Hello,

We are a field service company and build the equipment that our crews use. We need a battery-powered octocopter to carry instruments and tools to places that our vans can't reach. We expect to build 50 a year.

It must lift 80 kg at a take-off mass of no more than 166 kg, and hover with that load for 0.14 h, a little over eight minutes. If one motor stops at full mass, it must still come down level. It has to fly on the packs that our crews already carry: 14 cells, 51.8 V, 42 Ah, 11 kg, 178 mm wide, 131 mm high and 290 mm long, with the contacts in one end. Each pack switches off only when two stop lines in its plug are both grounded.

The load travels shut in, in cases up to 160 mm wide, 200 mm high and 550 mm long. Whatever carries it must pass a proof pull of 2.4 kN. Fully loaded landings come down at up to 0.5 m/s on rough ground, where stones 100 mm high lie between the landing gear. On two of the arms we also fasten a sensor line up to 14 mm thick.

Between jobs it stands in a van, in a space 1.2 m long, 1.0 m wide and 2.2 m high. The crew must be able to stow it, make it ready and change packs without tools.

It works in rain and dust, so the electrical equipment must be protected to IP67. It needs satellite positioning and obstacle warning. People on the ground need a stop button that cuts all drives, but one broken wire in the button's circuit must not cut them in flight.

Please tell us where any of this can't be met.

Regards,
Field Equipment

# The design

## Thrust and energy come first

At 166 kg each rotor carries 166 × 9.81 / 8 = 204 N in hover. If one stops, lift, tilt and yaw still balance with 290 N on the two rotors at 90° to it, 286 N on its neighbours, 234 N opposite and 121 N on the other two. I size each rotor for 371 N.

With 1,050 mm propellers I estimate 9.6 N m at 2,550 rpm in hover. That is 8 × 9.6 × 267 = 20.5 kW at the shafts, or 24 kW from the packs at 85 %. For 0.14 h this takes 3.4 kWh. One pack holds 2.2 kWh, so there are two in parallel.

## Eight arms that must fit in a van

| Choice | Taken | Alternative | Why it loses |
|---|---|---|---|
| Rotors | eight arms, motors on a 3,040 mm circle, 113 mm between propeller tips | four arms with coaxial pairs of the same propellers | half the disc area, up to 41 % more power: 34 kW empties the packs in 7.7 min |
| Stowing | arms fold up | arms fold down | an arm reaches 1,312 mm from its hinge, which is only 650 mm high |
| | | arms come off | eight sets of power and signal plugs to open in the field |
| Arm tube | carbon, 50 × 2 mm, 505 g | aluminium of the same size, 883 g | 3 kg less load |
| Speed controllers | in the pods, under the propellers | in the hub | three phase leads cross each hinge instead of two supply leads |

## Locking an arm by hand

Full thrust bends the arm at its hinge with 371 N × 1.23 m = 456 N m. At the end of the socket's spigot the tube sees 371 × 1,050 / 3,480 mm³ = 112 MPa.

A milled root holds the arm's tongue on two stub pins. The space between them stays free, so the leads cross on the hinge's axis and keep their length. A sleeve on an M56 × 2 thread runs forward over the root's nose. Nose and pins share the moment over about 51 mm, which makes 8.9 kN. A plain cross pin there would pass through the 20 mm bore that carries the leads. The sleeve has 0.1 mm of play on diameter at the nose, which alone is 2.4 mm at the rotor; in flight the thrust holds the arm to one side of it.

Nine turns free the arm. Raised, it is locked by the same sleeve on two horns. A spring leaf stands up behind the shut sleeve, so a leaf that lies flat shows an open lock.

## Rotor, shaft and blades

The motor drives the propeller directly. Hover takes 9.6 of its rated 10 N m, and full thrust 17.8 of its 18 N m peak. Both margins are thin and rest on my estimate, so they stay open: torque and winding heat have to be measured before release, and if either is too high, the motor needs a larger stator, which adds mass.

Thrust passes through bell, shaft and circlip into two 6002 bearings and ends at a lip in the motor base. In forward flight I estimate 30 N m of bending on the shaft once a turn: 113 MPa at its 14.4 mm undercut, before the notch effect. The shaft is therefore hardened and ground.

At 3,400 rpm a blade pulls with 0.19 kg × 0.219 m × 356² = 5.3 kN. An M8 screw clamps hub, sleeve and bridge solid, and the blade turns on the 11 mm sleeve. This supports the pivot at both ends, and the blades swing in toward the hub for transport. An O-ring gives about 0.3 N m of friction, but a sideways jolt of 1 g turns a blade with 0.19 kg × 9.81 × 0.179 m = 0.33 N m. So eight orange hook-and-loop straps, 25 × 600 mm, go with each aircraft. Each ties one rotor's stowed blades to their arm, and in flight they stay in the van. The straps aren't in the model yet.

## Packs, cargo and landing gear

Two folded hangers carry a deck from the hub's bolts. The packs slide in below it from both ends onto floating sockets, between guides 179 mm apart. Thumb screws hold the hatches. The cargo box hangs underneath on nine rivets a side. It has 180 mm clear between its flanges, 240 mm of height and 626 mm of length, with four lashing eyes.

At the proof load I estimate 115 MPa in the 4 mm hangers and 143 MPa in the riveted flanges, against a yield of 193 MPa. The skids are two bent loops of 30 × 3.5 mm tube.

## 463 A in an open hub

Hover draws 24,000 / 51.8 = 463 A. Two copper rings, 22 × 3 mm in section, spread it between the hub plates, and each arm has a 100 A slow fuse for its 58 A. A sealed hub would need a wall round the gap between its plates, with a joint at all eight roots, so the hub drains instead and what is live is to be sealed by itself: silicone over the ring joints and over the eight screws that hold the rings, potted units, gasketed pods and grommets round the leads. Bare, those screws would be live in the rain. The insulators' top faces need a film of silicone too, before the rings go on; the model doesn't show it yet. The signal board is still bare and must be potted.

Each pack latches itself on and opens only when both stop lines are grounded. The button's two poles do that, and a broken wire can't. The satellite receiver stands on a mast, away from the rings, and the radar on a bracket behind the canopy. Two collars with a 16 mm eye take the sensor line. Seven plain collars sit on the other arms.

## Pieces at 50 aircraft a year

| Pieces | Material | Process | What it asks of the shape |
|---|---|---|---|
| Hub plates | 7075-T6, 4 mm | laser, then tapped and reamed | flat, with threads in the plate |
| Roots, blade hubs | 7075-T6 | milling | 8.5 mm corners in the fork |
| Arm sockets | 7075-T6 | turning, then milling | round end and tongue on one axis |
| Pods and covers; motor bases, bells, lock sleeves | 6061-T6 | milling; turning | open pockets; round bores |
| Shafts | stainless 420 | turned, hardened, ground | undercut for the wheel |
| Blades | PA6-GF30 | moulded over a core | no thick wall at the 12 mm root; 400 of each hand repay the moulds |
| Lenses | PC | moulding | 4° draft |
| Canopy | ASA | vacuum forming | at least 4° draft |
| Hangers, most panels | 5052-H32 | laser and brake | one inside radius a piece, reliefs at corners |
| Skids | 6061-T6 | bent soft, then aged | 110 mm bends |
| Collars | PA12 | powder printing | no tool |
| Gaskets, grommets, pads | silicone, foam | cut from sheet | flat |

Tubes, stators, magnet rings, bearings, controllers, packs and avionics are bought.

## Assembly and service

Roots, skids and rings go on the lower plate. Each arm is built aside, with its motor, then pinned, wired and locked. The upper plate follows with its electronics, then the radar, box, canopy, blades and packs.

Four screws open a pod. Four more lift the canopy. An M5 screw draws a hinge pin. Some signal plugs are alike and can be crossed. No wrong socket puts a supply on a signal pin, and the check of motors and sensors before first flight finds the error.

## Check against the brief

The model that follows doesn't have the changes named in this table yet. They hold up its release, and so does the buyer's answer on the load.

| Target | Verdict |
|---|---|
| 80 kg at 166 kg | **missed**: 86 kg is specified empty, but the pieces and leads add up to about 91 kg, which leaves at most 75 kg of load, as the changes to hinges and stop button below add mass. A question to the buyer: is that enough? If not, at least 5 kg must come out of the aircraft, and where has to be worked out |
| 0.14 h hover | to be tested; uses 77 % of 4.35 kWh |
| One motor stopped | to be tested; needs 290 of 371 N, above rated torque, so only to land |
| Crew's packs | met in nominal size: 178 mm between guides at 179 mm, 131 mm under rails at 134 mm, 290 mm in 296 mm from socket to hatch; their tolerances and the fit of their plug are to be tested |
| Cases | met: 180 × 240 × 626 mm clear |
| 2.4 kN proof | to be tested |
| Landing at 0.5 m/s | to be tested; I estimate 160 MPa in the skids, and yield above 0.8 m/s, with the load on all four legs. On rough ground one leg can touch first, and its stress has to be worked out |
| Stones of 100 mm | 149 mm standing; sag in landing to be tested |
| Sensor line | met in size: 16 mm eye; the collar's grip is to be tested |
| Van space | met: 1,058 × 900 × 1,962 mm |
| No tools | no tool is needed, but safe stowing is **missed**: a raised arm is held by hand until locked. An arm that slips can hit someone, so its hinge must hold it upright by itself while the sleeve is open; how, and at what mass, has to be worked out |
| IP67 | **missed** until the signal board is potted and the insulators' top faces have their film of silicone; then to be tested, as the windings rely on varnish alone, and the rings on paint between their seals |
| Positioning, obstacle warning | to be tested; the radar stands behind hub and canopy, so its view forward has to be worked out, and it must move if they block it |
| Stop button | **missed** while the rotors turn: it lies about 0.57 m inside the propellers' inner edge, so the pilot must then stop them by radio. People on the ground also need a stop button that works from outside the propellers and keeps the drives off; how to bar it in flight has to be worked out. The cut-off and the broken wire are to be tested |
| 50 a year | met: only blades and lens need injection moulds |

design.py (build123d, millimetres) builds the pieces and their assembly, and ends with product, the parts list, where each made piece names the folder of its shop programs. Its other words: bodies: what moves as one, the first standing still; joins: how the copies of a body hold; joints: a tree, each at 0 in the pose drawn; stops: copies that meet at the end of a range; cables: drawn only; order: each copy with the way it comes from, and how far; show: about six seconds of the product at work; limbs: a latch, tab or flap that bends as part of its piece; carries: the load of its use; yearly: how many are made in a year; spec: the ratings, loads, sizes and flows of such a product; drives: what moves each axis; tools: tool points with their payload; balances: it walks, flies, swims or balances. Part 1 of 4:

FILE: design.py
"""Heavy-lift octocopter: eight folding arms, eight direct-drive rotors, 80 kg of load, 166 kg at take-off."""

import functools
import math

from build123d import *


# ---------------------------------------------------------------- layout
ARMS = 8
ARM_ANGLES = [180 / ARMS + 360 / ARMS * k for k in range(ARMS)]
ARM_Z = 650  # the arms' axes over the floor
FOLD_R = 290
MOTOR_R = 1520
ROTOR_ANGLES = [115, 159, 17, 63, 109, 162, 12, 66]
LEG_ARMS = [0, 3, 4, 7]  # the roots that carry a skid socket
FRONT_ARMS = [5, 6]
CLEAR = {3: 3.4, 4: 4.5, 5: 5.5, 6: 6.6, 8: 9}  # clearance holes
PITCH = {2.5: 0.45, 3: 0.5, 4: 0.7, 5: 0.8, 6: 1, 8: 1.25}
LEAD_IN = 0.5
POWER_LEAD, PHASE_LEAD, SIGNAL_LEAD, THIN_LEAD, MAIN_LEAD = 5.5, 5, 4, 2.5, 13  # over the insulation
LEAD_BORE, LEADS_APART = 25, 13  # the arm's leads are sealed and held in root and pod
GROMMET_T, GROMMET_GRIP, PHASE_GRIP, LEAD_GRIP = 4, 0.75, 0.3, 0.3  # a side, in the seat and on the lead: the rubber between them is squeezed 15 to 25 %
GROMMET_SLIT = 0.4  # the grommets go round the finished leads, and their seats squeeze the slits shut

# ---------------------------------------------------------------- hub
HUB_GAP = 60
LOWER_T = UPPER_T = 4
LOWER_TOP, UPPER_BOTTOM = ARM_Z - HUB_GAP / 2, ARM_Z + HUB_GAP / 2
LOWER_BOTTOM, UPPER_TOP = LOWER_TOP - LOWER_T, UPPER_BOTTOM + UPPER_T
PLATE_APOTHEM, LOBE_W, PLATE_CORNER = 262, 68, 5
LOAD_SQUARE = 200  # load mount: four M8
POST_D, POST_BORE = 14, 8.5
LOAD_POSTS = [(sx * LOAD_SQUARE / 2, sy * LOAD_SQUARE / 2) for sy in (-1, 1) for sx in (-1, 1)]
EDGE_POSTS = [(sx * 52, sy * 245) for sy in (-1, 1) for sx in (-1, 1)]
LOWER_CABLE_HOLE = 60
POST_WASHER = (8.4, 16, 1.6)  # ISO 7089 M8
LOWER_WINDOW = (182, 72, 74)  # radius, radial length, width
UPPER_WINDOW, CONVERTER_WINDOW = (192, 50, 56), (92, 60)  # a converter comes out through its window
CABLE_HOLE, UPPER_CABLE_R, REAR_CABLE_HOLE = 50, 98, (0, LOWER_WINDOW[0])  # a driver reaches the arms' lugs through the upper ones
EDGE_GUARD = (4, 3.5, 2.2)  # grommet: wall, overlap and thickness of its lips
FEED_HOLE = 16  # a driver reaches the bolts of the battery leads

# ---------------------------------------------------------------- arm fold; x runs outward from the hinge
ROOT_W, ROOT_BACK, ROOT_SHOULDER_R = 60, -72, 20
RING_X, NOSE_X, NOSE_END, RING_D = 32, 45, 58, ROOT_W - 0.5
SLEEVE_BORE = 57.5
NOSE_D = SLEEVE_BORE - 0.1
HORN_X, HORN_TOP = (-18, -6), 55  # the sleeve of the raised arm is screwed down over two horns
FORK_W, FORK_BACK, FORK_CORNER, FORK_RELIEF = 36, -28, 8.5, 2
ROOT_SCREW_Y, ROOT_TOP_X, ROOT_BOTTOM_X = 24, (-62, -38), (-22, 22)
ROOT_TAP = 20
ROOT_POCKET, ROOT_POCKET_AT, ROOT_POCKET_DEPTH = (32, 30, 6.5), (-52, -9), 14  # in both sides
DOWEL_X, DOWEL_D, DOWEL_L, DOWEL_SEAT = -50, 10, 16, 12  # two dowels lead the arm's moment into the plates
DOWEL_HOLE, DOWEL_PRESS = DOWEL_D + 0.05, DOWEL_D - 0.02  # a slip fit in the plates, and tight in the root
PIN_D, PIN_HEAD, PIN_HEAD_T, PIN_SCREW_X, PULLER_TAP = 12, 26, 2, 9.5, 9  # an M5 screw in its head draws the pin out
BUSH_OD, BUSH_L, BUSH_FLANGE, BUSH_WALL = 14, 7, 20, 1
TONGUE_H, TONGUE_W = 38, FORK_W - 2 * BUSH_WALL - 0.2
CHEEK_T, CHEEK_END = BUSH_L - BUSH_WALL, 20
LAND_X, LAND_END, THREAD_X, TUBE_X = 63, 72, 76, 100
LOCK_THREAD, LOCK_PITCH, LOCK_TURNS = 56, 2, 9
LOCK_RELIEF = 53
LOCK_RING_D, LOCK_RING_CORD, LOCK_GROOVE_X, LOCK_GROOVE_W = 54, 2, 66, 2.7  # greased and squeezed 12 %
SOCKET_BORE, SPIGOT_L, SPIGOT_BORE, SPIGOT_DEPTH = 20, 80, 38, 106
LOCK_OD, LOCK_THREAD_X = 64, 77
LOCK_KNURL = (8, 47)  # from the mouth
CATCH_L, CATCH_TAIL, CATCH_W, CATCH_T, CATCH_BEND, CATCH_ANGLE = 40, 36, 10, 0.8, 4, 5  # a leaf springs up behind the shut sleeve; a thumb presses it flat with 14 N
CATCH_X = TUBE_X + 0.3 + CATCH_L

# ---------------------------------------------------------------- arm
TUBE_D, TUBE_WALL, GLUE_LINE = 50, 2, 0.1
SPIGOT_D = TUBE_D - 2 * TUBE_WALL - 2 * GLUE_LINE
TUBE_SCREW_X, TUBE_SCREW_HOLE = (150, 168), 5.1  # from the hinge: two screws clock the tube on its spigot, back up the bond and hold the catch
TRIM_L, TRIM_D, TRIM_RIM, TRIM_RIM_L = 50, 57, 60, 4
COLLAR_L, COLLAR_D, COLLAR_SLIT, COLLAR_EAR, COLLAR_SCREW_Y, COLLAR_SEAT = 42, 57, 1.5, 6, 31, 2
COLLARS = [(0, 750), (0, 1070), (3, 1030), (4, 1070), (5, 700), (6, 700), (7, 1070)]  # arm, radius
EYE_COLLARS, EYE_R = [1, 2], 550
EYE_D, EYE_BORE, EYE_L, EYE_AT = 26, 16, 10, (38, 14)

# ---------------------------------------------------------------- pod; x runs outward from the rotor's axis, z up from the arm's
POD_D, POD_BOTTOM, POD_TOP, POD_FILLET = 90, -30, 38, 8.5
POD_ROOM, POD_CEILING = 80, 32
LOBE_D, COVER_PCD = 9, 90
CLAMP_D, CLAMP_END, CLAMP_SHOULDER, TUBE_END = 60, -105, -55, -45
TUBE_SEAT = TUBE_D + 0.04  # the tube's end is ground to h8
EAR_W, EAR_TOP, EAR_END, EAR_FILLET = 18, 47, -68, 6.5
PINCH_X, PINCH_Z = (-96, -78), 40
KEY_X, KEY_Z, KEY_FACE, KEY_HOLE = -62, -29.3, 10, 4.2  # a screw from below clocks the pod on its tube
SLIT_W, SLIT_SAW, SLIT_Z, SLIT_END = 2, 80, 62, -84
POD_NOSE, POD_NOSE_W, POD_NOSE_Z, POD_FLANK = 52, 66, (-20, 20), 14
GUARD_L, GUARD_T = 8, 4
LAMP_Z, LAMP_HOLE, LAMP_SCREW_Y, LENS_SCREW_Y, SMALL_TAP = 0, 12, 11, 23.5, 9
LAMP_BOARD = (29, 24)
LENS_W, LENS_H, LENS_L, LENS_R, LENS_WALL, LENS_DRAFT = 38, 34, 29, 7, 2, 4
LENS_FLANGE, LENS_FLANGE_T, LENS_BULGE = (56, 37), 2.5, (16, 13, 0.8)
LENS_GASKET_T, LENS_STOP, LENS_STOP_D = 2, 1.3, 5.6  # closed-cell foam, squeezed 35 % when the lens's two bosses meet the pod
GASKET_T, GASKET_SET, COVER_SEAT = 1.5, 1.2, 82  # squeezed 20 % when the cover's pilot meets the floor of its seat
COVER_T, COVER_PILOT, COVER_PILOT_D = 3, 3, COVER_SEAT - 0.2
COVER_TAP = 7.5
SINK_D, SINK_H, FIN_SLOT, FIN_PITCH, FIN_SLOTS = 70, 6, 4, 8, 5
BOARD_T, BOARD_HOLE = 1.6, 3.2
ESC_D, ESC_H, ESC_BASE, ESC_SCREW, ESC_SOCKET = 76, 22, 3, 22, 8  # its metal base lies on the cover in thermal paste
ESC_Z = POD_BOTTOM - GASKET_SET + COVER_PILOT
ESC_PLUGS = {  # middle, plan and height over the controller; each lies far from where its lead comes in, so that it is plugged with the cover lowered
    "Supply plug": ((20, 0), (12, 22), 12), "Phase plug": ((0, -28), (24, 9), 8), "Signal plug": ((4, 0), (12, 6), 10), "Lamp plug": ((4, 26), (8, 6), 10)}
PHASE_Y, PHASE_PITCH, PHASE_SLOT = 34.2, 7.5, 9.5
PHASE_HOLES = [(k * PHASE_PITCH, PHASE_Y) for k in (-1, 0, 1)]

# ---------------------------------------------------------------- motor; z up from the pod's top face
MOTOR_D, MOTOR_PCD = 128, 45
SCREW_SEAL = (5.7, 10, 1)  # bonded seal M5, keeps water out of the pod
BEARING_D, BEARING_OD, BEARING_W, BEARING_CORNER = 15, 32, 9, 0.3  # 6002-2RS C3
BEARING_Z, BEARING_LIP = (6, 28), 27.5
BEARING_SEAT, JOURNAL = BEARING_OD + 0.02, BEARING_D + 0.01  # G6 with retaining compound, and m5
INNER_SPACER = (15.1, 19.5)  # it carries the press's force from one inner ring to the other as the shaft goes in
BASE_D, BASE_T, BASE_TAP = 126, 6, 16
BASE_WINDOWS, BASE_WINDOW_R, BASE_SPOKE, BASE_WINDOW_CORNER = 6, (31.5, 57), 9, 3.5
STATOR_D, STATOR_H, STATOR_BORE, STATOR_Z, STATOR_SEAT = 111, 18, 56, 19, 61
STATOR_SLOTS, STATOR_YOKE, TOOTH_W, MAGNETS = 36, 84, 3.6, 42
TOWER_TOP = BEARING_Z[1] + BEARING_W + 2
MAGNET_OD, MAGNET_H, MAGNET_Z, AIR_GAP = 123, 20, 18, 0.7
BELL_Z, BELL_CEILING, BELL_TOP, BELL_ROOM = BASE_T + 1, 47, 55, 118
BELL_CROWN = [(24, BELL_TOP), (58, 51), (MOTOR_D / 2, 46)]
SEAM_Z, SEAM_W, SEAM_DEPTH = 40, 1, 0.4
VENTS, VENT_R, VENT_L, VENT_W = 12, 51, 17, 7
SHAFT_SEAT, SHAFT_FLANGE, SHAFT_FLANGE_T, SHAFT_END, SHAFT_BORE = 19, 24, 3, 2.5, 8
SHAFT_BORE_POINT = 140  # the point of a carbide drill
SHAFT_TIGHT = 0.05  # in the bell; the shaft is shut in by the blade hub and carries no drive torque
FLANGE_FILLET = 0.5  # lies in the lead-in of the bell's bore
UNDERCUT_W, UNDERCUT_DEPTH, UNDERCUT_R, UNDERCUT_RAMP = 2.5, 0.3, 0.6, 15  # DIN 509 E 0.6 x 0.3: the grinding wheel runs out in it, and it clears the bearing's corner
CLIP_GROOVE, CLIP_SLOT = 14.3, 1.1  # DIN 471 15 x 1
POD_PILOT_D = BEARING_OD - 0.06  # centres the motor and holds its bearings in

# ---------------------------------------------------------------- propeller
PROP_D, PIVOT_R = 1050, 40
BAR_W, BAR_T, BOSS_D, BAR_FILLET, HUB_PCD = 30, 10, 44, 6.5, 32
WASHER_D, WASHER_T, LUG_D, LUG_T = 26, 1, 34, 13.8
PIVOT_D, PIVOT_BORE, PIVOT_L = 11, 8.1, 16  # the screw clamps bridge, sleeve and hub solid, and the blade turns on the sleeve
PIVOT_HOLE, BRIDGE_HOLE = PIVOT_D + 0.25, 8.4
BOSS_H = BAR_T + PIVOT_L
BRIDGE_W, BRIDGE_T, BRIDGE_PILOT = 27, 4, 14
BLADE_Z = BELL_TOP + BAR_T + WASHER_T + LUG_T / 2
BLADE_L, BLADE_LAND, BLADE_STATIONS = PROP_D / 2 - PIVOT_R, 1, 33
BLADE_ROWS = [  # from the pivot, leading edge, trailing edge, pitch angle, thickness, camber, rise; the rise lets the spinning blade's pull take the bending off its root
    (0, 16, -16, 0, 12, 0, 0), (15, 16, -16, 0, 12, 0.5, 0), (45, 18, -28, 14, 11, 2, 1), (75, 22, -48, 20, 10, 3.5, 4), (105, 24, -54, 20, 10, 4, 5.5),
    (160, 23, -50, 17, 9.2, 3.8, 6), (250, 20, -41, 14, 7.6, 3, 8), (360, 16, -29, 11, 5.2, 2, 11), (465, 12, -18, 9, 2.8, 1.1, 15), (BLADE_L, 5, -16, 9, 2, 0.7, 16)]
BLADE_CREST = 0.25  # the solid aerofoil is thickest that far along the chord; damp, the blade is free of flutter to 4,700 rpm
LUG_GROOVE, LUG_WEB, GATE_X = (8.2, 12.4), 8.4, -16.5  # the lug is cored from both faces, and has a flat for the gate
CORE_L, CORE_SHARE, CORE_NOSE, CORE_TAIL = 380, 0.35, 3, 4.2  # the blade is moulded over a core of its own nylon, so that no wall is over 4.5: length, share of the thickness, nylon ahead of it, and the blade's thickness where it ends
CORE_EYE_D, CORE_EYE_T, CORE_GATE_X = 29, 4.5, -14  # the pivot goes through the core too
CORE_STUD_D, CORE_STUD_ROWS = 3, (5, 10, 15, 20, 24)  # studs at these stations hold the core in the middle of the second mould
DRAG_RING = (17, 3.5)  # an O-ring in the upper groove, squeezed 20 %, holds the blade with about 0.3 N m
BLADE_SWING = (-108, 108)  # back and forward, until the blade meets the hub

# ---------------------------------------------------------------- canopy; z up from the arms' axes
CANOPY_WALL, CANOPY_EDGE = 2.2, 6
SKIRT_Z, LEDGE_Z, SKIRT_DRAFT = -24, 36, 4
SKIRT_PLAN = (290, 325, 310)  # front, side and diagonal faces from the centre, at the ledge
PILLAR_H, PILLAR_AT = (30, 40), (200, 140)  # front, rear
WING_Z = [UPPER_TOP - ARM_Z + h + CANOPY_WALL for h in PILLAR_H]
SPINE_Z, SPINE_SLOPE, BACK_Z, RIDGE_Z, TURRET_Z = 83, 0.045, 92, 96, 128
TURRET_AT, TURRET_PLAN = (236, 10), [(30, -30), (37, 8), (16, 34)]
NOTCH_W, NOTCH_R, NOTCH_END, NOTCH_CORNER = 68, 255, 365, 12
FRONT_NOTCH_W, FRONT_NOTCH_R = 50, 205
VISOR_Y, VISOR_CUT = 284, (240, 26)  # the skirt is cut away between the front arms
MAST_Y, MAST_D, MAST_BORE, MAST_THREAD, MAST_BELOW = 30, 8, 4, (18, 8), 9
HEIGHT, PUCK_D, PUCK_H = 850, 88, 16
MAST_L = HEIGHT - PUCK_H + MAST_THREAD[1] - (ARM_Z + RIDGE_Z - MAST_BELOW)
RTK_T = 6
WIDE_WASHER = (8.4, 24, 2)  # ISO 7093 M8

# ---------------------------------------------------------------- skids
SKID_D, SKID_BEND = 30, 110
SKID_WALL = 3.5  # 160 MPa at full load in a landing at 0.5 m/s, which is 2 g
SKID_KNEE_Z, SKID_CORNER = 505, (590, 435)
LEG_FLANGE, LEG_FLANGE_T, LEG_D, LEG_L, LEG_BOLT, LEG_HOLE = 80, 8, 38, 50, 24, 20
LEG_X, LEG_Y = FOLD_R * math.cos(math.radians(ARM_ANGLES[0])), FOLD_R * math.sin(math.radians(ARM_ANGLES[0]))
LEG_TOP = LOWER_BOTTOM - LEG_FLANGE_T
SKID_PATH = [(-LEG_X, -LEG_Y, LEG_TOP), (-LEG_X, -LEG_Y, SKID_KNEE_Z), (-SKID_CORNER[0], -SKID_CORNER[1], SKID_D / 2),
             (SKID_CORNER[0], -SKID_CORNER[1], SKID_D / 2), (LEG_X, -LEG_Y, SKID_KNEE_Z), (LEG_X, -LEG_Y, LEG_TOP)]

# ---------------------------------------------------------------- battery bay and cargo box
BOX_L = 640
PANEL_T, PANEL_BEND, PANEL_CORNER, RELIEF = 2, 2, 2, 2
DECK_TOP, DECK_T, BAY_W, BAY_H, BAY_FLANGE = 545, 3, 228, 142, 24
BAY_TOP = DECK_TOP - DECK_T
BAY_BOTTOM = BAY_TOP - BAY_H
CARGO_W, CARGO_H, CARGO_FLANGE = 258, 240, 39
CARGO_TOP = BAY_BOTTOM - PANEL_T
CARGO_BOTTOM = CARGO_TOP - CARGO_H
CARGO_MID, BAY_MID = CARGO_TOP - CARGO_H / 2, BAY_TOP - BAY_H / 2
FRAME_END = BOX_L / 2 - PANEL_T  # the end faces of the side panels
RIVET_D, SMALL_RIVET_D = 4.8, 3.2
RIVET_HOLE, SMALL_RIVET_HOLE = RIVET_D + 0.1, SMALL_RIVET_D + 0.1  # the drill is run through each pair as the box is riveted
RIVET_X, BACK_RIVET_X = BAY_W / 2 - BAY_FLANGE / 2, CARGO_W / 2 - BAY_FLANGE / 2
DECK_ROWS, DECK_EYE_Y = [-300, -260, -230, -180, 180, 230, 260, 300], -308
DECK_RIVETS, FLOOR_RIVETS, END_RIVETS = sorted(DECK_ROWS + [-90, 0, 90]), [-280, -140, 0, 140, 280], [-90, 0, 90]
SHELF_RIVETS = [70 * k for k in range(-4, 5)]  # the cargo box hangs from the bay by these
RAIL_X, RAIL_W, RAIL_H, RAIL_L = 43, 16, 8, 624
RAIL_PAD_L, RAIL_PAD_T = 90, 4  # soft EPDM foam; a battery squeezes it 25 % in the last 20 of its way only, with about 30 N
RAIL_SCREWS, HANGER_SCREWS = DECK_ROWS, [-135, -45, 45, 135]
HANGER_L, HANGER_T, HANGER_BEND, HANGER_X, HANGER_HOLE = 300, 4, 4, (33, 62, 114), 30  # x of lower edge, web, upper edge
HANGER_H, HANGER_WINDOWS = LOWER_BOTTOM - DECK_TOP, [-105, -35, 35, 105]
SHELF_LIP = 14
CLINCH = {5: (6.4, 0.9, 8.7, 2), 8: (10.5, 1.4, 12.7, 5.5)}  # self-clinching nuts: hole, shank, outside, height
MAIN_LEADS, PACK_LEADS = [(8, 9), (-8, -9), (-8, 9), (8, -9)], [(20, 4), (-20, -4)]  # where they pass the deck: plus, plus, minus, minus; rear, front
PACK, PACK_Y = (178, 290, 131), 22  # 14 cells, 42 Ah
PACK_GRIP, PACK_BAR = (110, 36, 70), (10, 16)  # a hand closes round the bar in the pack's end
GUIDE_X, GUIDE_LEGS, GUIDE_T, GUIDE_L = PACK[0] / 2 + 0.5, (20, 15), 1.5, 628  # two angles lead the packs onto their sockets and take their side loads
BULKHEAD_H, BULKHEAD_FLANGE, BULKHEAD_RIVET_Y, BULKHEAD_RIVETS = 104, 24, 13, [-38, 0, 38]  # between the packs; it keeps the bay square
DOCK, DOCK_SCREW = (68, 20, 40), 28
DOCK_PLUG, DOCK_PLUG_Z, DOCK_LEAD_IN = (48, 14, 12), -28, 2  # it floats 1.5 each way in its case
SERVICE, SERVICE_AT, SERVICE_SCREW = (26, 16, 12), (70, -266), 9
HATCH_PAD, HATCH_PAD_Z = (170, 116, 8), -7  # soft EPDM foam, squeezed 25 %: about 130 N keep the battery on its socket
HINGE_L, HINGE_W, HINGE_T, HINGE_PIN, HINGE_KNUCKLE, HINGE_ROLL, HINGE_HOLE_X = 240, 32, 1, 2.5, 4.5, 20, 10
HINGE_RIVETS, POST_LEGS = [-90, -30, 30, 90], (21, 30)
DOOR_GAP = 1
BRACE_L, BRACE_W, BRACE_T, BRACE_ANGLE = 290, 12, 10, 43  # a cross inside the door keeps it from twisting
LASHING_AT, EYE_NUT = (114, 210), (20, 8.5, 36, 20)  # DIN 582 M6: foot, its height, the ring outside and inside
LATCH_X, LATCH_Y, LATCH_D, LATCH_THROW = -106, 6.5, 6, 12
LATCH_RIVETS = [(sx * 9.5, z) for sx in (-1, 1) for z in (-14, -64)]
FOOT_D, FOOT_H = 14, 7

# ---------------------------------------------------------------- electrics under the canopy
BUS_T, BUS_W = 3, 22
BUS_R, BUS_PILLAR = (113, 83), (35, 15)  # plus, minus; bare metal keeps 5 from the plates and 10 from the other pole
BUS_FEEDS = ((0, 180), (90, 270))  # where the battery leads land
BUS_PILLAR_ANGLES, BUS_LUG_SHIFT = (45, 135, 225, 315), (3, -4)
ARM_LUG, MAIN_LUG = (5.3, 10, 1.5, 6, 24), (8.4, 20, 3, 14, 36)  # hole, palm, its thickness, barrel in its shrink sleeve, length
ARM_FUSE, CONVERTER_FUSE, FUSE_FROM = (12, 36), (8, 20), 16  # a lug with a fuse in its neck: the fuse's diameter and length, and where it begins
CONVERTER_TAPS = ((15, 195), (-10, 170))  # on the plus and the minus ring
LUG_SEAL, FEED_SEAL = (28, 17, 9, 8), (28, 26, 11.5, 10)  # silicone round each joint: across the ring, along it, under and over its top
BUS_SEAL = (14, 2)  # silicone over each screw that holds a ring: its diameter, and its thickness over the head
CONVERTER, CONVERTER_X, CONVERTER_SCREW = (64, 42, 20), 180, 38
SIGNAL_D, SIGNAL_SCREW, SIGNAL_PILLAR, SIGNAL_SOCKET_R = 110, 33, 8, 46
SIGNAL_CONTACT_H, SIGNAL_LOOP_H = 5.5, 29  # over the board: where a lead ends in its sealed plug, and where it turns above it
SIGNAL_SOCKETS = {"left converter": (-29, 0), "right converter": (29, 0), "front pack": (-22, -21), "rear pack": (26, 16), "flight controller": (0, 46), "left throttles": (-17, 28), "right throttles": (17, 29),
                  "receiver": (0, 27), "radio": (0, -47), "service": (0, -33), "radar": (-27, 15), "stop button": (-12, 14.5)}
TRAY, TRAY_Y, TRAY_T, MOUNT_AT, MOUNT_H = (124, 60), 165, 2, (54, 22), 10
PILOT, PILOT_SCREW = (90, 46, 24), (38, 16)
RADIO, RADIO_Y, RADIO_SCREW = (70, 44, 16), -170, 28
DIPOLE_X, DIPOLE_D, DIPOLE_L, DIPOLE_STUD = 243, 13, 105, 12  # they hang under the hub, one on each side of the box
RADAR_D, RADAR_H, RADAR_Y, RADAR_SCREW = 136, 122, 376, 30
BRACKET_T, BUTTON_AT, BUTTON_D = 3, (-88, 420), 19
CLIP_Y, CLIP_WASHER = 285, (5.3, 10, 1)  # a P-clip holds the leads of radar and button; ISO 7089 M5
P_CLIP_D = 7  # diameter of the cable, pipe or hose that it holds
P_CLIP_W = 12  # width of the steel band
P_CLIP_T = 0.8  # thickness of the band
P_CLIP_LINER = 1.5  # thickness of the rubber under the band
P_CLIP_BEND = 1.5  # inner radius of the upper leg's bend
P_CLIP_HOLE = 5.3  # screw hole
P_CLIP_HX = 12.0  # from the bundle's axis to the screw
P_CLIP_END = 18.0  # from the bundle's axis to the legs' end
P_CLIP_RUN = 4.36  # straight rubber on the lower leg
P_CLIP_ARC = 278  # how far the rubber goes round the loop
P_CLIP_WIDE = 14.4  # width over the rubber

UP = (Align.CENTER, Align.CENTER, Align.MIN)
DOWN = (Align.CENTER, Align.CENTER, Align.MAX)


# ================================================================ helpers
def polar(r, angle):
    return r * math.cos(math.radians(angle)), r * math.sin(math.radians(angle))


def corners(x, y):
    return [(sx * x, sy * y) for sy in (-1, 1) for sx in (-1, 1)]


def circle_of(pcd):
    """Four holes on the diagonals."""
    return [polar(pcd / 2, 45 + 90 * k) for k in range(4)]


def on_arm(angle, r, across):
    (x, y), (u, v) = polar(r, angle), polar(across, angle + 90)
    return x + u, y + v


def both_sides(points):
    return points + [(-x, y) for x, y in points[::-1]]


def facing(origin, way):
    """A place whose z points that way."""
    return Plane(origin, z_dir=way).location


def turned(profile, axis=Axis.Z):
    """A solid of revolution from (radius, distance along the axis) points."""
    with BuildPart() as part:
        with BuildSketch(Plane.XZ):
            Polygon(*(profile if axis == Axis.Z else [(x, r) for r, x in profile]), align=None)
        revolve(axis=axis)
    return part.part


def ring_profile(bore, outside, length, edge=LEAD_IN):
    a, b = bore / 2, outside / 2
    return [(a + edge, 0), (b - edge, 0), (b, edge), (b, length - edge), (b - edge, length), (a + edge, length), (a, length - edge), (a, edge)]


def plate(outline, thickness):
    with BuildPart() as part:
        extrude(outline, amount=thickness)
    return part.part


def round_holes(points, d):
    """For a sketch that is being built."""
    return [Pos(x, y) * Face(Wire.make_circle(d / 2)) for x, y in points]


def slits(points, angles):
    """From each point to a grommet's rim, for a sketch that is being built."""
    return [Pos(x, y) * Rot(0, 0, angle) * Pos(CABLE_HOLE / 2, 0) * Face.make_rect(CABLE_HOLE, GROMMET_SLIT) for (x, y), angle in zip(points, angles)]


def bent_section(points, thickness, radius):
    """A strip along its middle line, with that inside radius at the bends."""
    with BuildSketch() as section:
        with BuildLine():
            FilletPolyline(*points, radius=radius + thickness / 2)
        trace(line_width=thickness)
    return section.sketch


# ================================================================ hub
def hub_outline(lobe_end):
    with BuildSketch() as outline:
        RegularPolygon(PLATE_APOTHEM, ARMS, major_radius=False, rotation=ARM_ANGLES[0])
        with PolarLocations(lobe_end - 40, ARMS, ARM_ANGLES[0]):
            Rectangle(80, LOBE_W)
        with PolarLocations(lobe_end + 40, ARMS, ARM_ANGLES[0]):
            Rectangle(80, 2 * LOBE_W, mode=Mode.SUBTRACT)
        fillet(outline.vertices(), PLATE_CORNER)
    return outline.sketch


def root_screws(xs, arms=range(ARMS)):
    return [on_arm(ARM_ANGLES[k], FOLD_R + x, s * ROOT_SCREW_Y) for k in arms for x in xs for s in (-1, 1)]


BUS_PILLARS = [[polar(r, a) for a in BUS_PILLAR_ANGLES] for r in BUS_R]
FEEDS = [[polar(r, a) for a in angles] for r, angles in zip(BUS_R, BUS_FEEDS)]
DIPOLES = [(-DIPOLE_X, 0), (DIPOLE_X, 0)]
CONVERTER_SCREWS = [(s * CONVERTER_X + t * CONVERTER_SCREW, 0) for s in (-1, 1) for t in (-1, 1)]
DOWELS = [polar(FOLD_R + DOWEL_X, a) for a in ARM_ANGLES]
UPPER_CABLE_HOLES = [polar(UPPER_CABLE_R, a) for a in ARM_ANGLES]
CANOPY_SCREWS = corners(*PILLAR_AT)
SIGNAL_SCREWS = corners(SIGNAL_SCREW, SIGNAL_SCREW)
MOUNTS = [(x, TRAY_Y + y) for x, y in corners(*MOUNT_AT)]
RADIO_SCREWS = [(s * RADIO_SCREW, RADIO_Y) for s in (-1, 1)]
LOWER_TAPS = BUS_PILLARS[0] + BUS_PILLARS[1] + CONVERTER_SCREWS  # M4
UPPER_TAPS = {4: CANOPY_SCREWS, 3: SIGNAL_SCREWS}


def lower_plate_blank():
    with BuildSketch() as blank:
        add(hub_outline(FOLD_R + RING_X))
        Circle(LOWER_CABLE_HOLE / 2, mode=Mode.SUBTRACT)
        with PolarLocations(LOWER_WINDOW[0], 4, 45), Locations((20, 0)):
            RectangleRounded(*LOWER_WINDOW[1:], 14, mode=Mode.SUBTRACT)
        with Locations((0, -LOWER_WINDOW[0])):
            RectangleRounded(*LOWER_WINDOW[1:], 14, rotation=90, mode=Mode.SUBTRACT)
        add(round_holes([REAR_CABLE_HOLE], CABLE_HOLE), mode=Mode.SUBTRACT)
        add(round_holes(root_screws(ROOT_BOTTOM_X), CLEAR[6]) + round_holes(LOAD_POSTS + EDGE_POSTS + DIPOLES, CLEAR[8]), mode=Mode.SUBTRACT)
    return blank.sketch


def make_lower_plate():
    with BuildPart() as part:
        extrude(lower_plate_blank(), amount=LOWER_T)
        with Locations(*LOWER_TAPS):
            Hole(4 / 2)
        with Locations(*DOWELS):
            Hole(DOWEL_HOLE / 2)
    return part.part


def upper_plate_blank():
    with BuildSketch() as blank:
        RegularPolygon(PLATE_APOTHEM + 4, ARMS, major_radius=False, rotation=ARM_ANGLES[0])
        RegularPolygon(FOLD_R - TONGUE_H / 2 - 0.3, ARMS, major_radius=False, mode=Mode.INTERSECT)  # the raised arms stop on these edges, just past upright
        fillet(blank.vertices(), 4 * PLATE_CORNER)
        with PolarLocations(CONVERTER_X, 2, 0):
            RectangleRounded(*CONVERTER_WINDOW, 14, mode=Mode.SUBTRACT)
        with PolarLocations(UPPER_WINDOW[0], 4, 45):
            RectangleRounded(*UPPER_WINDOW[1:], 14, mode=Mode.SUBTRACT)
        add(round_holes(UPPER_CABLE_HOLES, CABLE_HOLE) + round_holes(FEEDS[0] + FEEDS[1], FEED_HOLE), mode=Mode.SUBTRACT)
        add(round_holes(root_screws(ROOT_TOP_X), CLEAR[6]) + round_holes(LOAD_POSTS + EDGE_POSTS, CLEAR[8]) + round_holes(RADIO_SCREWS + MOUNTS, CLEAR[4]), mode=Mode.SUBTRACT)
    return blank.sketch


def make_upper_plate():
    with BuildPart() as part:
        extrude(upper_plate_blank(), amount=UPPER_T)
        for d, points in UPPER_TAPS.items():
            with Locations(*points):
                Hole(d / 2)
        with Locations(*DOWELS):
            Hole(DOWEL_HOLE / 2)
    return part.part


def make_hub_post():
    return turned(ring_profile(POST_BORE, POST_D, HUB_GAP, 0.3))


# ================================================================ arm fold
PIN_SCREWS = [(-PIN_SCREW_X, 0), (PIN_SCREW_X, 0)]


def root_section():
    with BuildSketch() as section:
        Rectangle(ROOT_W, ROOT_W)
        fillet(section.vertices().group_by(Axis.Y)[-1], ROOT_SHOULDER_R)
    return section.sketch


def horns():
    """A slice of a second nose that stands upright; the fork's slot parts it in two."""
    with BuildPart() as part:
        add(turned([(0, ROOT_W / 2), (NOSE_D / 2, ROOT_W / 2), (NOSE_D / 2, HORN_TOP - 1), (NOSE_D / 2 - 1, HORN_TOP), (0, HORN_TOP)]))
        split(bisect_by=Plane.YZ.offset(HORN_X[0]))
        split(bisect_by=Plane.YZ.offset(HORN_X[1]), keep=Keep.BOTTOM)
    return part.part


def root_pocket():
    with BuildSketch() as pocket:
        with Locations(ROOT_POCKET_AT):
            RectangleRounded(*ROOT_POCKET)
    return pocket.sketch


def make_arm_root():
    half = ROOT_W / 2
    with BuildPart() as root:
        with BuildSketch(Plane.YZ.offset(ROOT_BACK)):
            Rectangle(ROOT_W, ROOT_W)
        extrude(amount=HORN_X[1] - ROOT_BACK)
        with BuildSketch(Plane.YZ.offset(HORN_X[1])):
            add(root_section())
        extrude(amount=RING_X - HORN_X[1])
        add(horns())
        ring = RING_D / 2
        add(turned([(0, RING_X), (ring, RING_X), (ring, NOSE_X), (NOSE_D / 2, NOSE_X), (NOSE_D / 2, NOSE_END - 1), (NOSE_D / 2 - 1, NOSE_END), (0, NOSE_END)], Axis.X))
        for end, floor in ((NOSE_END + 20, -TONGUE_H / 2), (RING_X, -TONGUE_H / 2 - FORK_RELIEF)):  # the outer floor is the arm's lower stop
            with BuildSketch(Plane.XY.offset(floor)):
                with Locations(((FORK_BACK + end) / 2, 0)):
                    RectangleRounded(end - FORK_BACK, FORK_W, FORK_CORNER)
            extrude(amount=HORN_TOP - floor, mode=Mode.SUBTRACT)
        for s in (-1, 1):
            with BuildSketch(Plane.XZ.offset(s * half)):
                add(root_pocket())
            extrude(amount=-s * ROOT_POCKET_DEPTH, mode=Mode.SUBTRACT)
        with Locations(facing((ROOT_BACK, 0, 0), (-1, 0, 0))):
            Hole(LEAD_BORE / 2, FORK_BACK + FORK_CORNER - ROOT_BACK)
        with Locations(facing((0, half, 0), (0, 1, 0))):
            Hole(PIN_D / 2)
        with Locations(*[facing((x, s * half, 0), (0, s, 0)) for x, _ in PIN_SCREWS for s in (-1, 1)]):
            Hole(3 / 2, SMALL_TAP)
        with Locations(*[facing((DOWEL_X, 0, s * half), (0, 0, s)) for s in (-1, 1)]):
            Hole(DOWEL_PRESS / 2, DOWEL_SEAT)
        for xs, side in ((ROOT_TOP_X, 1), (ROOT_BOTTOM_X, -1)):
            with Locations(*[facing((x, s * ROOT_SCREW_Y, side * half), (0, 0, side)) for x in xs for s in (-1, 1)]):
                Hole(6 / 2, ROOT_TAP)
    return root.part


PRONG_T = (ROOT_W - FORK_W) / 2
PIN_L = PRONG_T + BUSH_L


def hinge_pin_blank():
    r = (PIN_D - 0.03) / 2  # f7 in prong and bush
    return turned([(0, -PIN_L), (r - LEAD_IN, -PIN_L), (r, LEAD_IN - PIN_L), (r, 0), (PIN_HEAD / 2, 0), (PIN_HEAD / 2, PIN_HEAD_T), (0, PIN_HEAD_T)])


def make_hinge_pin():
    with BuildPart() as pin:
        add(hinge_pin_blank())
        with Locations(*PIN_SCREWS):
            Hole(CLEAR[3] / 2)
        with Locations((0, 0, PIN_HEAD_T)):
            Hole(5 / 2, PULLER_TAP)
    return pin.part


SPIGOT_END = TUBE_X + SPIGOT_L


def make_arm_socket():
    land, groove, relief, thread, spigot = NOSE_D / 2, LOCK_RING_D / 2, LOCK_RELIEF / 2, LOCK_THREAD / 2, SPIGOT_D / 2
    with BuildPart() as socket:
        with BuildSketch(Plane.XZ):
            Circle(TONGUE_H / 2)
            Rectangle(LAND_X, TONGUE_H, align=(Align.MIN, Align.CENTER))
        extrude(amount=TONGUE_W / 2, both=True)
        add(turned([(0, LAND_X), (land, LAND_X), (land, LOCK_GROOVE_X), (groove, LOCK_GROOVE_X), (groove, LOCK_GROOVE_X + LOCK_GROOVE_W), (land, LOCK_GROOVE_X + LOCK_GROOVE_W),
                    (land, LAND_END), (relief, LAND_END), (relief, THREAD_X), (thread, THREAD_X), (thread, TUBE_X - 1.5), (thread - 1.5, TUBE_X),
                    (spigot, TUBE_X), (spigot, SPIGOT_END - 1), (spigot - 1, SPIGOT_END), (0, SPIGOT_END)], Axis.X))
        with Locations((CHEEK_END, 0, 0)):  # the leads cross the hinge between the cheeks
            Box(TONGUE_H + CHEEK_END, TONGUE_W - 2 * CHEEK_T, 2 * TONGUE_H, align=(Align.MAX, Align.CENTER, Align.CENTER), mode=Mode.SUBTRACT)
        with Locations(facing((SPIGOT_END, 0, 0), (1, 0, 0))):
            CounterBoreHole(SOCKET_BORE / 2, SPIGOT_BORE / 2, SPIGOT_DEPTH, SPIGOT_END - CHEEK_END)
        with Locations(facing((0, 0, 0), (0, 1, 0))):
            Hole(BUSH_OD / 2)
        with Locations(*[facing((x, spigot, 0), (0, 1, 0)) for x in TUBE_SCREW_X]):
            Hole(5 / 2, spigot)
    return socket.part


LOCK_L, LOCK_MOUTH = TUBE_X - NOSE_X, LOCK_THREAD_X - NOSE_X


def make_lock_sleeve():
    mouth, thread, out = SLEEVE_BORE / 2, LOCK_THREAD / 2, LOCK_OD / 2
    return turned([(mouth + LEAD_IN, 0), (out - 1, 0), (out, 1), (out, LOCK_L - 1), (out - 1, LOCK_L), (thread, LOCK_L), (thread, LOCK_MOUTH), (mouth, LOCK_MOUTH), (mouth, LEAD_IN)])


CATCH_SCREWS = [(x - CATCH_X, 0) for x in TUBE_SCREW_X]


def make_lock_catch():
    """Its tail lies on z = 0, and the leaf rises from the origin toward -x."""
    mid, (tip, rise) = CATCH_T / 2, polar(CATCH_L, 180 - CATCH_ANGLE)
    with BuildPart() as catch:
        with BuildSketch(Plane.XZ):
            add(bent_section([(tip, mid + rise), (0, mid), (CATCH_TAIL, mid)], CATCH_T, CATCH_BEND))
        extrude(amount=CATCH_W / 2, both=True)
        with Locations(*CATCH_SCREWS):
            Hole(CLEAR[5] / 2)
    return catch.part


# ================================================================ arm
TUBE_L = MOTOR_R + TUBE_END - FOLD_R - TUBE_X


def make_arm_tube():
    with BuildPart() as tube:
        with BuildSketch():
            Circle(TUBE_D / 2)
            Circle(TUBE_D / 2 - TUBE_WALL, mode=Mode.SUBTRACT)
        extrude(amount=TUBE_L)
        with Locations(facing((TUBE_D / 2, 0, TUBE_L + KEY_X - TUBE_END), (1, 0, 0))):
            Hole(KEY_HOLE / 2, 2 * TUBE_WALL)
        with Locations(*[facing((0, TUBE_D / 2, x - TUBE_X), (0, 1, 0)) for x in TUBE_SCREW_X]):
            Hole(TUBE_SCREW_HOLE / 2, 2 * TUBE_WALL)
    return tube.part


def make_orange_sleeve():
    bore, out, rim = TUBE_D / 2 + GLUE_LINE, TRIM_D / 2, TRIM_RIM / 2
    return turned([(bore + LEAD_IN, 0), (out - 1, 0), (out, 1), (out, TRIM_L - TRIM_RIM_L - 1.5), (rim, TRIM_L - TRIM_RIM_L), (rim, TRIM_L), (bore, TRIM_L), (bore, LEAD_IN)])


def make_collar(eye=False):
    """A split band; it lies along x, with its ears toward -y."""
    ear = COLLAR_SLIT / 2 + COLLAR_EAR
    with BuildPart() as collar:
        with BuildSketch(Plane.YZ):
            Circle(COLLAR_D / 2)
            with Locations((-COLLAR_SCREW_Y + 2, 0)):
                RectangleRounded(14, 2 * ear, 2)
        extrude(amount=COLLAR_L / 2, both=True)
        if eye:
            with BuildSketch(Plane.YZ):
                with Locations(EYE_AT):
                    Circle(EYE_D / 2)
                    Circle(EYE_BORE / 2, mode=Mode.SUBTRACT)
            extrude(amount=EYE_L / 2, both=True)
        Cylinder(TUBE_D / 2, COLLAR_L, rotation=(0, 90, 0), mode=Mode.SUBTRACT)
        Box(COLLAR_L, COLLAR_D, COLLAR_SLIT, align=(Align.CENTER, Align.MAX, Align.CENTER), mode=Mode.SUBTRACT)
        with Locations((0, -COLLAR_SCREW_Y, 0)):
            Cylinder(2.3 / 2, ear, align=DOWN, mode=Mode.SUBTRACT)  # pilot of the thread-forming screw
            Cylinder(CLEAR[3] / 2, ear, align=UP, mode=Mode.SUBTRACT)
            with Locations((0, 0, COLLAR_SLIT / 2 + COLLAR_SEAT)):
                Cylinder(3.2, COLLAR_D, align=UP, mode=Mode.SUBTRACT)
    return collar.part


# ================================================================ pod
def pod_plan(clamp=False, nose=False):
    with BuildSketch() as plan:
        Circle(POD_D / 2)
        with Locations(*circle_of(COVER_PCD)):
            Circle(LOBE_D / 2)
        if clamp:
            Rectangle(-CLAMP_END, CLAMP_D, align=(Align.MAX, Align.CENTER))
        fillet([v for v in plan.vertices() if v.X > CLAMP_SHOULDER and abs(v.Y) > 1 and inside_corner(plan.sketch, v)], POD_FILLET)
        if nose:
            tip = POD_NOSE + GUARD_L
            Polygon((0, -POD_D / 2), (POD_FLANK, -POD_D / 2), (tip, -POD_NOSE_W / 2), (tip, POD_NOSE_W / 2), (POD_FLANK, POD_D / 2), (0, POD_D / 2), align=None)
    return plan.sketch


def inside_corner(sketch, vertex):
    """True where two edges meet at an angle; a circle's own seam isn't a corner."""
    ways = [e.tangent_at(Vector(vertex)) for e in sketch.edges() if any((Vector(v) - Vector(vertex)).length < 1e-6 for v in e.vertices())]
    return len(ways) == 2 and ways[0].cross(ways[1]).length > 0.05


def clamp_section():
    with BuildSketch() as section:
        Circle(CLAMP_D / 2 - 0.25)
        Rectangle(EAR_W, EAR_TOP, align=(Align.CENTER, Align.MIN))
        fillet([v for v in section.vertices() if abs(abs(v.X) - EAR_W / 2) < 1e-6 and v.Y < EAR_TOP - 1], EAR_FILLET)
        fillet(section.vertices().group_by(Axis.Y)[-1], 2)
    return section.sketch


def phase_slot(grip=0):
    with BuildSketch() as slot:
        with Locations((0, PHASE_Y)):
            SlotCenterToCenter(2 * PHASE_PITCH, PHASE_SLOT + 2 * grip)
    return slot.sketch


def make_pod_housing():
    with BuildPart() as pod:
        with Locations((0, 0, POD_BOTTOM)):
            add(plate(pod_plan(clamp=True), POD_TOP - POD_BOTTOM))
        with Locations((0, 0, POD_NOSE_Z[0])):
            add(plate(pod_plan(clamp=True, nose=True), POD_NOSE_Z[1] - POD_NOSE_Z[0]))
        split(bisect_by=Plane.YZ.offset(CLAMP_SHOULDER))
        with BuildSketch(Plane.YZ.offset(CLAMP_END)):
            add(clamp_section())
        extrude(amount=CLAMP_SHOULDER - CLAMP_END)
        with Locations((EAR_END, 0, POD_TOP)):  # room for the motor
            Box(POD_D, POD_D, EAR_TOP, align=(Align.MIN, Align.CENTER, Align.MIN), mode=Mode.SUBTRACT)
        with Locations((POD_NOSE, 0, LAMP_Z)):  # the lens lies between two guards
            Box(2 * GUARD_L, POD_NOSE_W - 2 * GUARD_T, POD_D, align=(Align.MIN, Align.CENTER, Align.CENTER), mode=Mode.SUBTRACT)
        pilot = POD_PILOT_D / 2
        add(turned([(BEARING_LIP / 2, POD_TOP), (pilot, POD_TOP), (pilot, POD_TOP + BEARING_Z[0] - 0.3), (pilot - 0.3, POD_TOP + BEARING_Z[0]), (BEARING_LIP / 2, POD_TOP + BEARING_Z[0])]))
        with Locations(facing((0, 0, POD_BOTTOM), (0, 0, -1))):
            CounterBoreHole(POD_ROOM / 2, COVER_SEAT / 2, COVER_PILOT - GASKET_SET, POD_CEILING - POD_BOTTOM)
        with Locations(facing((KEY_X, 0, POD_BOTTOM), (0, 0, -1))):
            CounterBoreHole(4 / 2, KEY_FACE / 2, KEY_Z - POD_BOTTOM, -POD_BOTTOM)
        with Locations(facing((CLAMP_END, 0, 0), (-1, 0, 0))):
            CounterBoreHole(LEAD_BORE / 2, TUBE_SEAT / 2, TUBE_END - CLAMP_END, -CLAMP_END)
        with BuildSketch(Plane.XZ):
            with Locations((SLIT_END - POD_D / 2, SLIT_Z)):
                SlotCenterToCenter(POD_D, SLIT_SAW)
        extrude(amount=SLIT_W / 2, both=True, mode=Mode.SUBTRACT)
        with Locations(*[facing((x, EAR_W / 2, PINCH_Z), (0, 1, 0)) for x in PINCH_X]):
            CounterBoreHole(5 / 2, CLEAR[5] / 2, EAR_W / 2, EAR_W)
        with Locations(*[(x, y, POD_TOP) for x, y in circle_of(MOTOR_PCD)]):
            Hole(CLEAR[5] / 2, POD_TOP - POD_CEILING)
        with BuildSketch(Plane.XY.offset(POD_CEILING)):
            add(phase_slot())
        extrude(amount=POD_TOP - POD_CEILING, mode=Mode.SUBTRACT)
        with Locations(*[facing((x, y, POD_BOTTOM), (0, 0, -1)) for x, y in circle_of(COVER_PCD)]):
            Hole(3 / 2, SMALL_TAP)
        with Locations(facing((POD_NOSE, 0, LAMP_Z), (1, 0, 0))):
            Hole(LAMP_HOLE / 2, POD_NOSE - POD_ROOM / 2 + 2)
        with Locations(*[facing((POD_NOSE, s * y, LAMP_Z), (1, 0, 0)) for s in (-1, 1) for y in (LAMP_SCREW_Y, LENS_SCREW_Y)]):
            Hole(3 / 2, SMALL_TAP)
    return pod.part


ESC_SCREWS = corners(ESC_SCREW, ESC_SCREW)

def make_pod_cover():
    """It shuts the controller's room and is its heat sink."""
    with BuildPart() as cover:
        extrude(pod_plan(), amount=-COVER_T)
        Cylinder(COVER_PILOT_D / 2, COVER_PILOT, align=UP)
        with BuildSketch(Plane.XY.offset(-COVER_T)):
            Circle(SINK_D / 2)
            with GridLocations(0, FIN_PITCH, 1, FIN_SLOTS):
                Rectangle(POD_D, FIN_SLOT, mode=Mode.SUBTRACT)
        extrude(amount=-SINK_H)
        with Locations(*circle_of(COVER_PCD)):
            Hole(CLEAR[3] / 2)
        with Locations(*[(x, y, COVER_PILOT) for x, y in ESC_SCREWS]):
            Hole(3 / 2, COVER_TAP)
    return cover.part


def cover_gasket_blank():
    with BuildSketch() as blank:
        add(pod_plan())
        Circle(COVER_SEAT / 2, mode=Mode.SUBTRACT)
        add(round_holes(circle_of(COVER_PCD), CLEAR[3]), mode=Mode.SUBTRACT)
    return blank.sketch


def lead_grommet_blank():
    with BuildSketch() as blank:
        Circle(LEAD_BORE / 2 + GROMMET_GRIP)
        add(round_holes(rows(LEADS_APART / 2, [0]), POWER_LEAD - 2 * LEAD_GRIP) + round_holes([(0, 0)], SIGNAL_LEAD - 2 * LEAD_GRIP), mode=Mode.SUBTRACT)
        add(slits(rows(LEADS_APART / 2, [0]) + [(0, 0)], (180, 0, 90)), mode=Mode.SUBTRACT)
    return blank.sketch


def phase_grommet_blank():
    with BuildSketch() as blank:
        add(phase_slot(PHASE_GRIP))
        add(round_holes(PHASE_HOLES, PHASE_LEAD - 2 * LEAD_GRIP), mode=Mode.SUBTRACT)
        add(slits(PHASE_HOLES, (90, 90, 90)), mode=Mode.SUBTRACT)
    return blank.sketch


def plug_plan(plug):
    """One corner is cut off, so that the plug goes in one way only."""
    with BuildSketch() as plan:
        Rectangle(*ESC_PLUGS[plug][1])
        chamfer(plan.vertices().group_by(Axis.X)[-1].sort_by(Axis.Y)[-1], 2)
    return plan.sketch


def make_speed_controller():
    with BuildPart() as controller:
        Cylinder(ESC_D / 2, ESC_H, align=UP)
        chamfer(controller.edges().filter_by(GeomType.CIRCLE), 1)
        with Locations(*[(x, y, ESC_H) for x, y in ESC_SCREWS]):
            CounterBoreHole(CLEAR[3] / 2, 7 / 2, ESC_H - ESC_BASE, ESC_H)
        with BuildSketch(Plane.XY.offset(ESC_H)):
            for plug, (middle, _, _) in ESC_PLUGS.items():
                with Locations(middle):
                    add(plug_plan(plug))
        extrude(amount=-ESC_SOCKET, mode=Mode.SUBTRACT)
    return controller.part


def make_plug(plug):
    """The controller's top lies at z = 0."""
    with BuildPart() as body:
        extrude(plug_plan(plug), amount=ESC_PLUGS[plug][2])
        extrude(plug_plan(plug), amount=-ESC_SOCKET)
        chamfer(body.edges().group_by(Axis.Z)[0], LEAD_IN)
    return body.part


def make_lamp_board():
    with BuildPart() as board:
        with BuildSketch():
            RectangleRounded(*LAMP_BOARD, 4)
            add(round_holes([(s * LAMP_SCREW_Y, 0) for s in (-1, 1)], BOARD_HOLE), mode=Mode.SUBTRACT)
        extrude(amount=BOARD_T)
    return board.part


LENS_SCREWS = [(-LENS_SCREW_Y, 0), (LENS_SCREW_Y, 0)]


def lens_gasket_blank():
    with BuildSketch() as blank:
        RectangleRounded(*LENS_FLANGE, LENS_R)
        add(round_holes(LENS_SCREWS, LENS_STOP_D + 0.2), mode=Mode.SUBTRACT)
        RectangleRounded(LENS_W - 2 * LENS_WALL - 1, LENS_H - 2 * LENS_WALL - 1, LENS_R - LENS_WALL, mode=Mode.SUBTRACT)
    return blank.sketch


def lens_dome(inset):
    with BuildPart() as dome:
        with BuildSketch():
            RectangleRounded(LENS_W - 2 * inset, LENS_H - 2 * inset, LENS_R + 1 - inset)
        extrude(amount=LENS_L - LENS_BULGE[2] - inset, taper=LENS_DRAFT)
        fillet(dome.edges().group_by(Axis.Z)[-1], 4 - inset)
    return dome.part


def make_lens():
    with BuildPart() as lens:
        with BuildSketch():
            RectangleRounded(*LENS_FLANGE, LENS_R)
        extrude(amount=LENS_FLANGE_T)
        with BuildSketch(), Locations(*LENS_SCREWS):
            Circle(LENS_STOP_D / 2)
        extrude(amount=-LENS_STOP, taper=LENS_DRAFT)
        with Locations(*LENS_SCREWS):
            Hole(CLEAR[3] / 2)
        add(lens_dome(0))
        with BuildSketch(Plane.XY.offset(LENS_L - LENS_BULGE[2])):
            RectangleRounded(*LENS_BULGE[:2], 4)
        extrude(amount=LENS_BULGE[2], taper=30)
        add(lens_dome(LENS_WALL), mode=Mode.SUBTRACT)
    return lens.part


# ================================================================ motor
def base_window():
    """One window for the cooling air, about +x."""
    half = 180 / BASE_WINDOWS
    apex = BASE_SPOKE / 2 / math.sin(math.radians(half))
    with BuildSketch() as window:
        Polygon((apex, 0), *[(apex + x, y) for x, y in (polar(BASE_D, -half), polar(BASE_D, half))], align=None)
        with Locations(Rot(0, 0, 180)):
            Circle(BASE_WINDOW_R[1], mode=Mode.INTERSECT)
            Circle(BASE_WINDOW_R[0], mode=Mode.SUBTRACT)
        fillet(window.vertices(), BASE_WINDOW_CORNER)
    return window.sketch


def make_motor_base():
    bore, tower, lip_z = BEARING_SEAT / 2, STATOR_BORE / 2 - 0.03, BEARING_Z[1] + BEARING_W
    with BuildPart() as base:
        add(turned([(bore + LEAD_IN, 0), (BASE_D / 2 - 1.5, 0), (BASE_D / 2, 1.5), (BASE_D / 2, BASE_T), (STATOR_SEAT / 2, BASE_T), (STATOR_SEAT / 2, STATOR_Z), (tower, STATOR_Z),
                    (tower, TOWER_TOP - 1), (tower - 1, TOWER_TOP), (BEARING_LIP / 2, TOWER_TOP), (BEARING_LIP / 2, lip_z), (bore, lip_z), (bore, LEAD_IN)]))
        with BuildSketch():
            with PolarLocations(0, BASE_WINDOWS, 90):
                add(base_window())
        extrude(amount=BASE_T, mode=Mode.SUBTRACT)
        with Locations(*[facing((x, y, 0), (0, 0, -1)) for x, y in circle_of(MOTOR_PCD)]):
            Hole(5 / 2, BASE_TAP)
    return base.part


SPACER_L = BEARING_Z[1] - BEARING_Z[0] - BEARING_W


def make_bearing_spacer():
    return turned(ring_profile(BEARING_LIP, BEARING_OD - 0.1, SPACER_L, 0.3))


def make_inner_spacer():
    return turned(ring_profile(*INNER_SPACER, SPACER_L, 0.3))


def make_bell():
    seat, magnet_top = MAGNET_OD / 2 + 0.03, MAGNET_Z + MAGNET_H
    seam = [(MOTOR_D / 2, SEAM_Z + SEAM_W), (MOTOR_D / 2 - SEAM_DEPTH, SEAM_Z + SEAM_W), (MOTOR_D / 2 - SEAM_DEPTH, SEAM_Z), (MOTOR_D / 2, SEAM_Z)]
    with BuildPart() as bell:
        add(turned([(SHAFT_SEAT / 2, BELL_TOP - LEAD_IN), (SHAFT_SEAT / 2 + LEAD_IN, BELL_TOP), *BELL_CROWN, *seam, (MOTOR_D / 2, BELL_Z + LEAD_IN), (MOTOR_D / 2 - LEAD_IN, BELL_Z), (seat + LEAD_IN, BELL_Z), (seat, BELL_Z + LEAD_IN),
                    (seat, magnet_top), (BELL_ROOM / 2, magnet_top), (BELL_ROOM / 2, BELL_CEILING), (SHAFT_SEAT / 2, BELL_CEILING)]))
        with BuildSketch(Plane.XY.offset(BELL_CEILING)):
            with PolarLocations(VENT_R, VENTS):
                SlotOverall(VENT_L, VENT_W, rotation=90)
            with Locations(*circle_of(HUB_PCD)):
                Circle(4 / 2)
        extrude(amount=BELL_TOP, mode=Mode.SUBTRACT)
    return bell.part


def make_rotor_shaft():
    """Hardened, with journal and seat ground: in forward flight the propeller bends it once a turn."""
    journal, seat, shoulder, top = JOURNAL / 2, SHAFT_SEAT / 2, BEARING_Z[1] + BEARING_W, BELL_TOP + SHAFT_FLANGE_T
    clip, neck, ramp = BEARING_Z[0] - CLIP_SLOT, journal - UNDERCUT_DEPTH, UNDERCUT_DEPTH / math.tan(math.radians(UNDERCUT_RAMP))
    point = SHAFT_BORE / 2 / math.tan(math.radians(SHAFT_BORE_POINT / 2))
    with BuildPart() as shaft:
        add(turned([(0, BELL_TOP), (SHAFT_BORE / 2, BELL_TOP - point), (SHAFT_BORE / 2, SHAFT_END), (journal - LEAD_IN, SHAFT_END), (journal, SHAFT_END + LEAD_IN), (journal, clip), (CLIP_GROOVE / 2, clip), (CLIP_GROOVE / 2, BEARING_Z[0]), (journal, BEARING_Z[0]),
                    (journal, shoulder - UNDERCUT_W), (neck, shoulder - UNDERCUT_W + ramp), (neck, shoulder), (seat - 0.2, shoulder), (seat - 0.2, BELL_CEILING - 1), (seat + SHAFT_TIGHT / 2, BELL_CEILING), (seat + SHAFT_TIGHT / 2, BELL_TOP),
                    (SHAFT_FLANGE / 2, BELL_TOP), (SHAFT_FLANGE / 2, top), (0, top)]))
        fillet(shaft.edges().filter_by(GeomType.CIRCLE).filter_by_position(Axis.Z, shoulder - 0.1, shoulder + 0.1).sort_by(SortBy.RADIUS)[0], UNDERCUT_R)
        fillet(shaft.edges().filter_by(GeomType.CIRCLE).filter_by_position(Axis.Z, BELL_TOP - 0.1, BELL_TOP + 0.1).sort_by(SortBy.RADIUS)[0], FLANGE_FILLET)
    return shaft.part


@functools.cache
def make_stator_stack():
    with BuildPart() as stack:
        with BuildSketch():
            with PolarLocations(STATOR_D / 2 - 8, STATOR_SLOTS):
                Rectangle(14, TOOTH_W)
            with PolarLocations(STATOR_D / 2 - 1.1, STATOR_SLOTS):
                Rectangle(2, 2 * TOOTH_W)
            Circle(STATOR_YOKE / 2)
            Circle(STATOR_BORE / 2, mode=Mode.SUBTRACT)
            with PolarLocations((STATOR_BORE + STATOR_YOKE) / 4 - 1, 12):
                Circle(3.5, mode=Mode.SUBTRACT)
        extrude(amount=STATOR_H)
    return stack.part


def make_stator_windings():
    inner = STATOR_YOKE / 2 + 0.5
    with BuildPart() as coil:
        with BuildSketch(Plane.YZ.offset(inner)):
            with Locations((0, STATOR_H / 2)):
                SlotOverall(STATOR_H + 8, TOOTH_W + 3.2, rotation=90)
                Rectangle(TOOTH_W, STATOR_H, mode=Mode.SUBTRACT)
        extrude(amount=10)
    with BuildPart() as windings:
        add(turned([(STATOR_SEAT / 2 + 1, -5), (inner + 2, -5), (inner + 2, -2), (STATOR_SEAT / 2 + 1, -2)]))  # the ring that joins the phases
        with PolarLocations(0, STATOR_SLOTS):
            add(coil.part)
    return windings.part


def make_magnet_ring():
    inner = STATOR_D / 2 + AIR_GAP
    with BuildPart() as ring:
        with BuildSketch():
            Circle(MAGNET_OD / 2)
            Circle(inner + 3, mode=Mode.SUBTRACT)
            with PolarLocations(inner + 1.75, MAGNETS):
                Rectangle(3.5, 7)
        extrude(amount=MAGNET_H)
    return ring.part


def make_bearing_inner():
    bore, corner = BEARING_D / 2, BEARING_CORNER
    return turned([(bore, corner), (bore + corner, 0), (10.2, 0), (10.2, BEARING_W), (bore + corner, BEARING_W), (bore, BEARING_W - corner)])


def make_bearing_outer():
    """With its seals and balls."""
    return turned([(13.3, 0), (BEARING_OD / 2, 0), (BEARING_OD / 2, BEARING_W), (13.3, BEARING_W), (13.3, BEARING_W - 0.3), (10.23, BEARING_W - 0.3), (10.23, 0.3), (13.3, 0.3)])


def make_circlip():
    inner = CLIP_GROOVE / 2
    with BuildPart() as clip:
        with BuildSketch():
            with Locations((0, 0.44)):
                Circle(inner + 1.76)
            with Locations((0, -0.6 * inner)):
                Rectangle(10.1, inner + 3.6, align=(Align.CENTER, Align.MAX))
            Circle(inner + 3.6, mode=Mode.INTERSECT)
            Circle(inner, mode=Mode.SUBTRACT)
            Rectangle(3.3, 3 * inner, align=(Align.CENTER, Align.MAX), mode=Mode.SUBTRACT)
            add(round_holes([(-3.35, -8.4), (3.35, -8.4)], 1.7), mode=Mode.SUBTRACT)
        extrude(amount=1)
    return clip.part


# ================================================================ propeller
PIVOTS = [(PIVOT_R, 0), (-PIVOT_R, 0)]
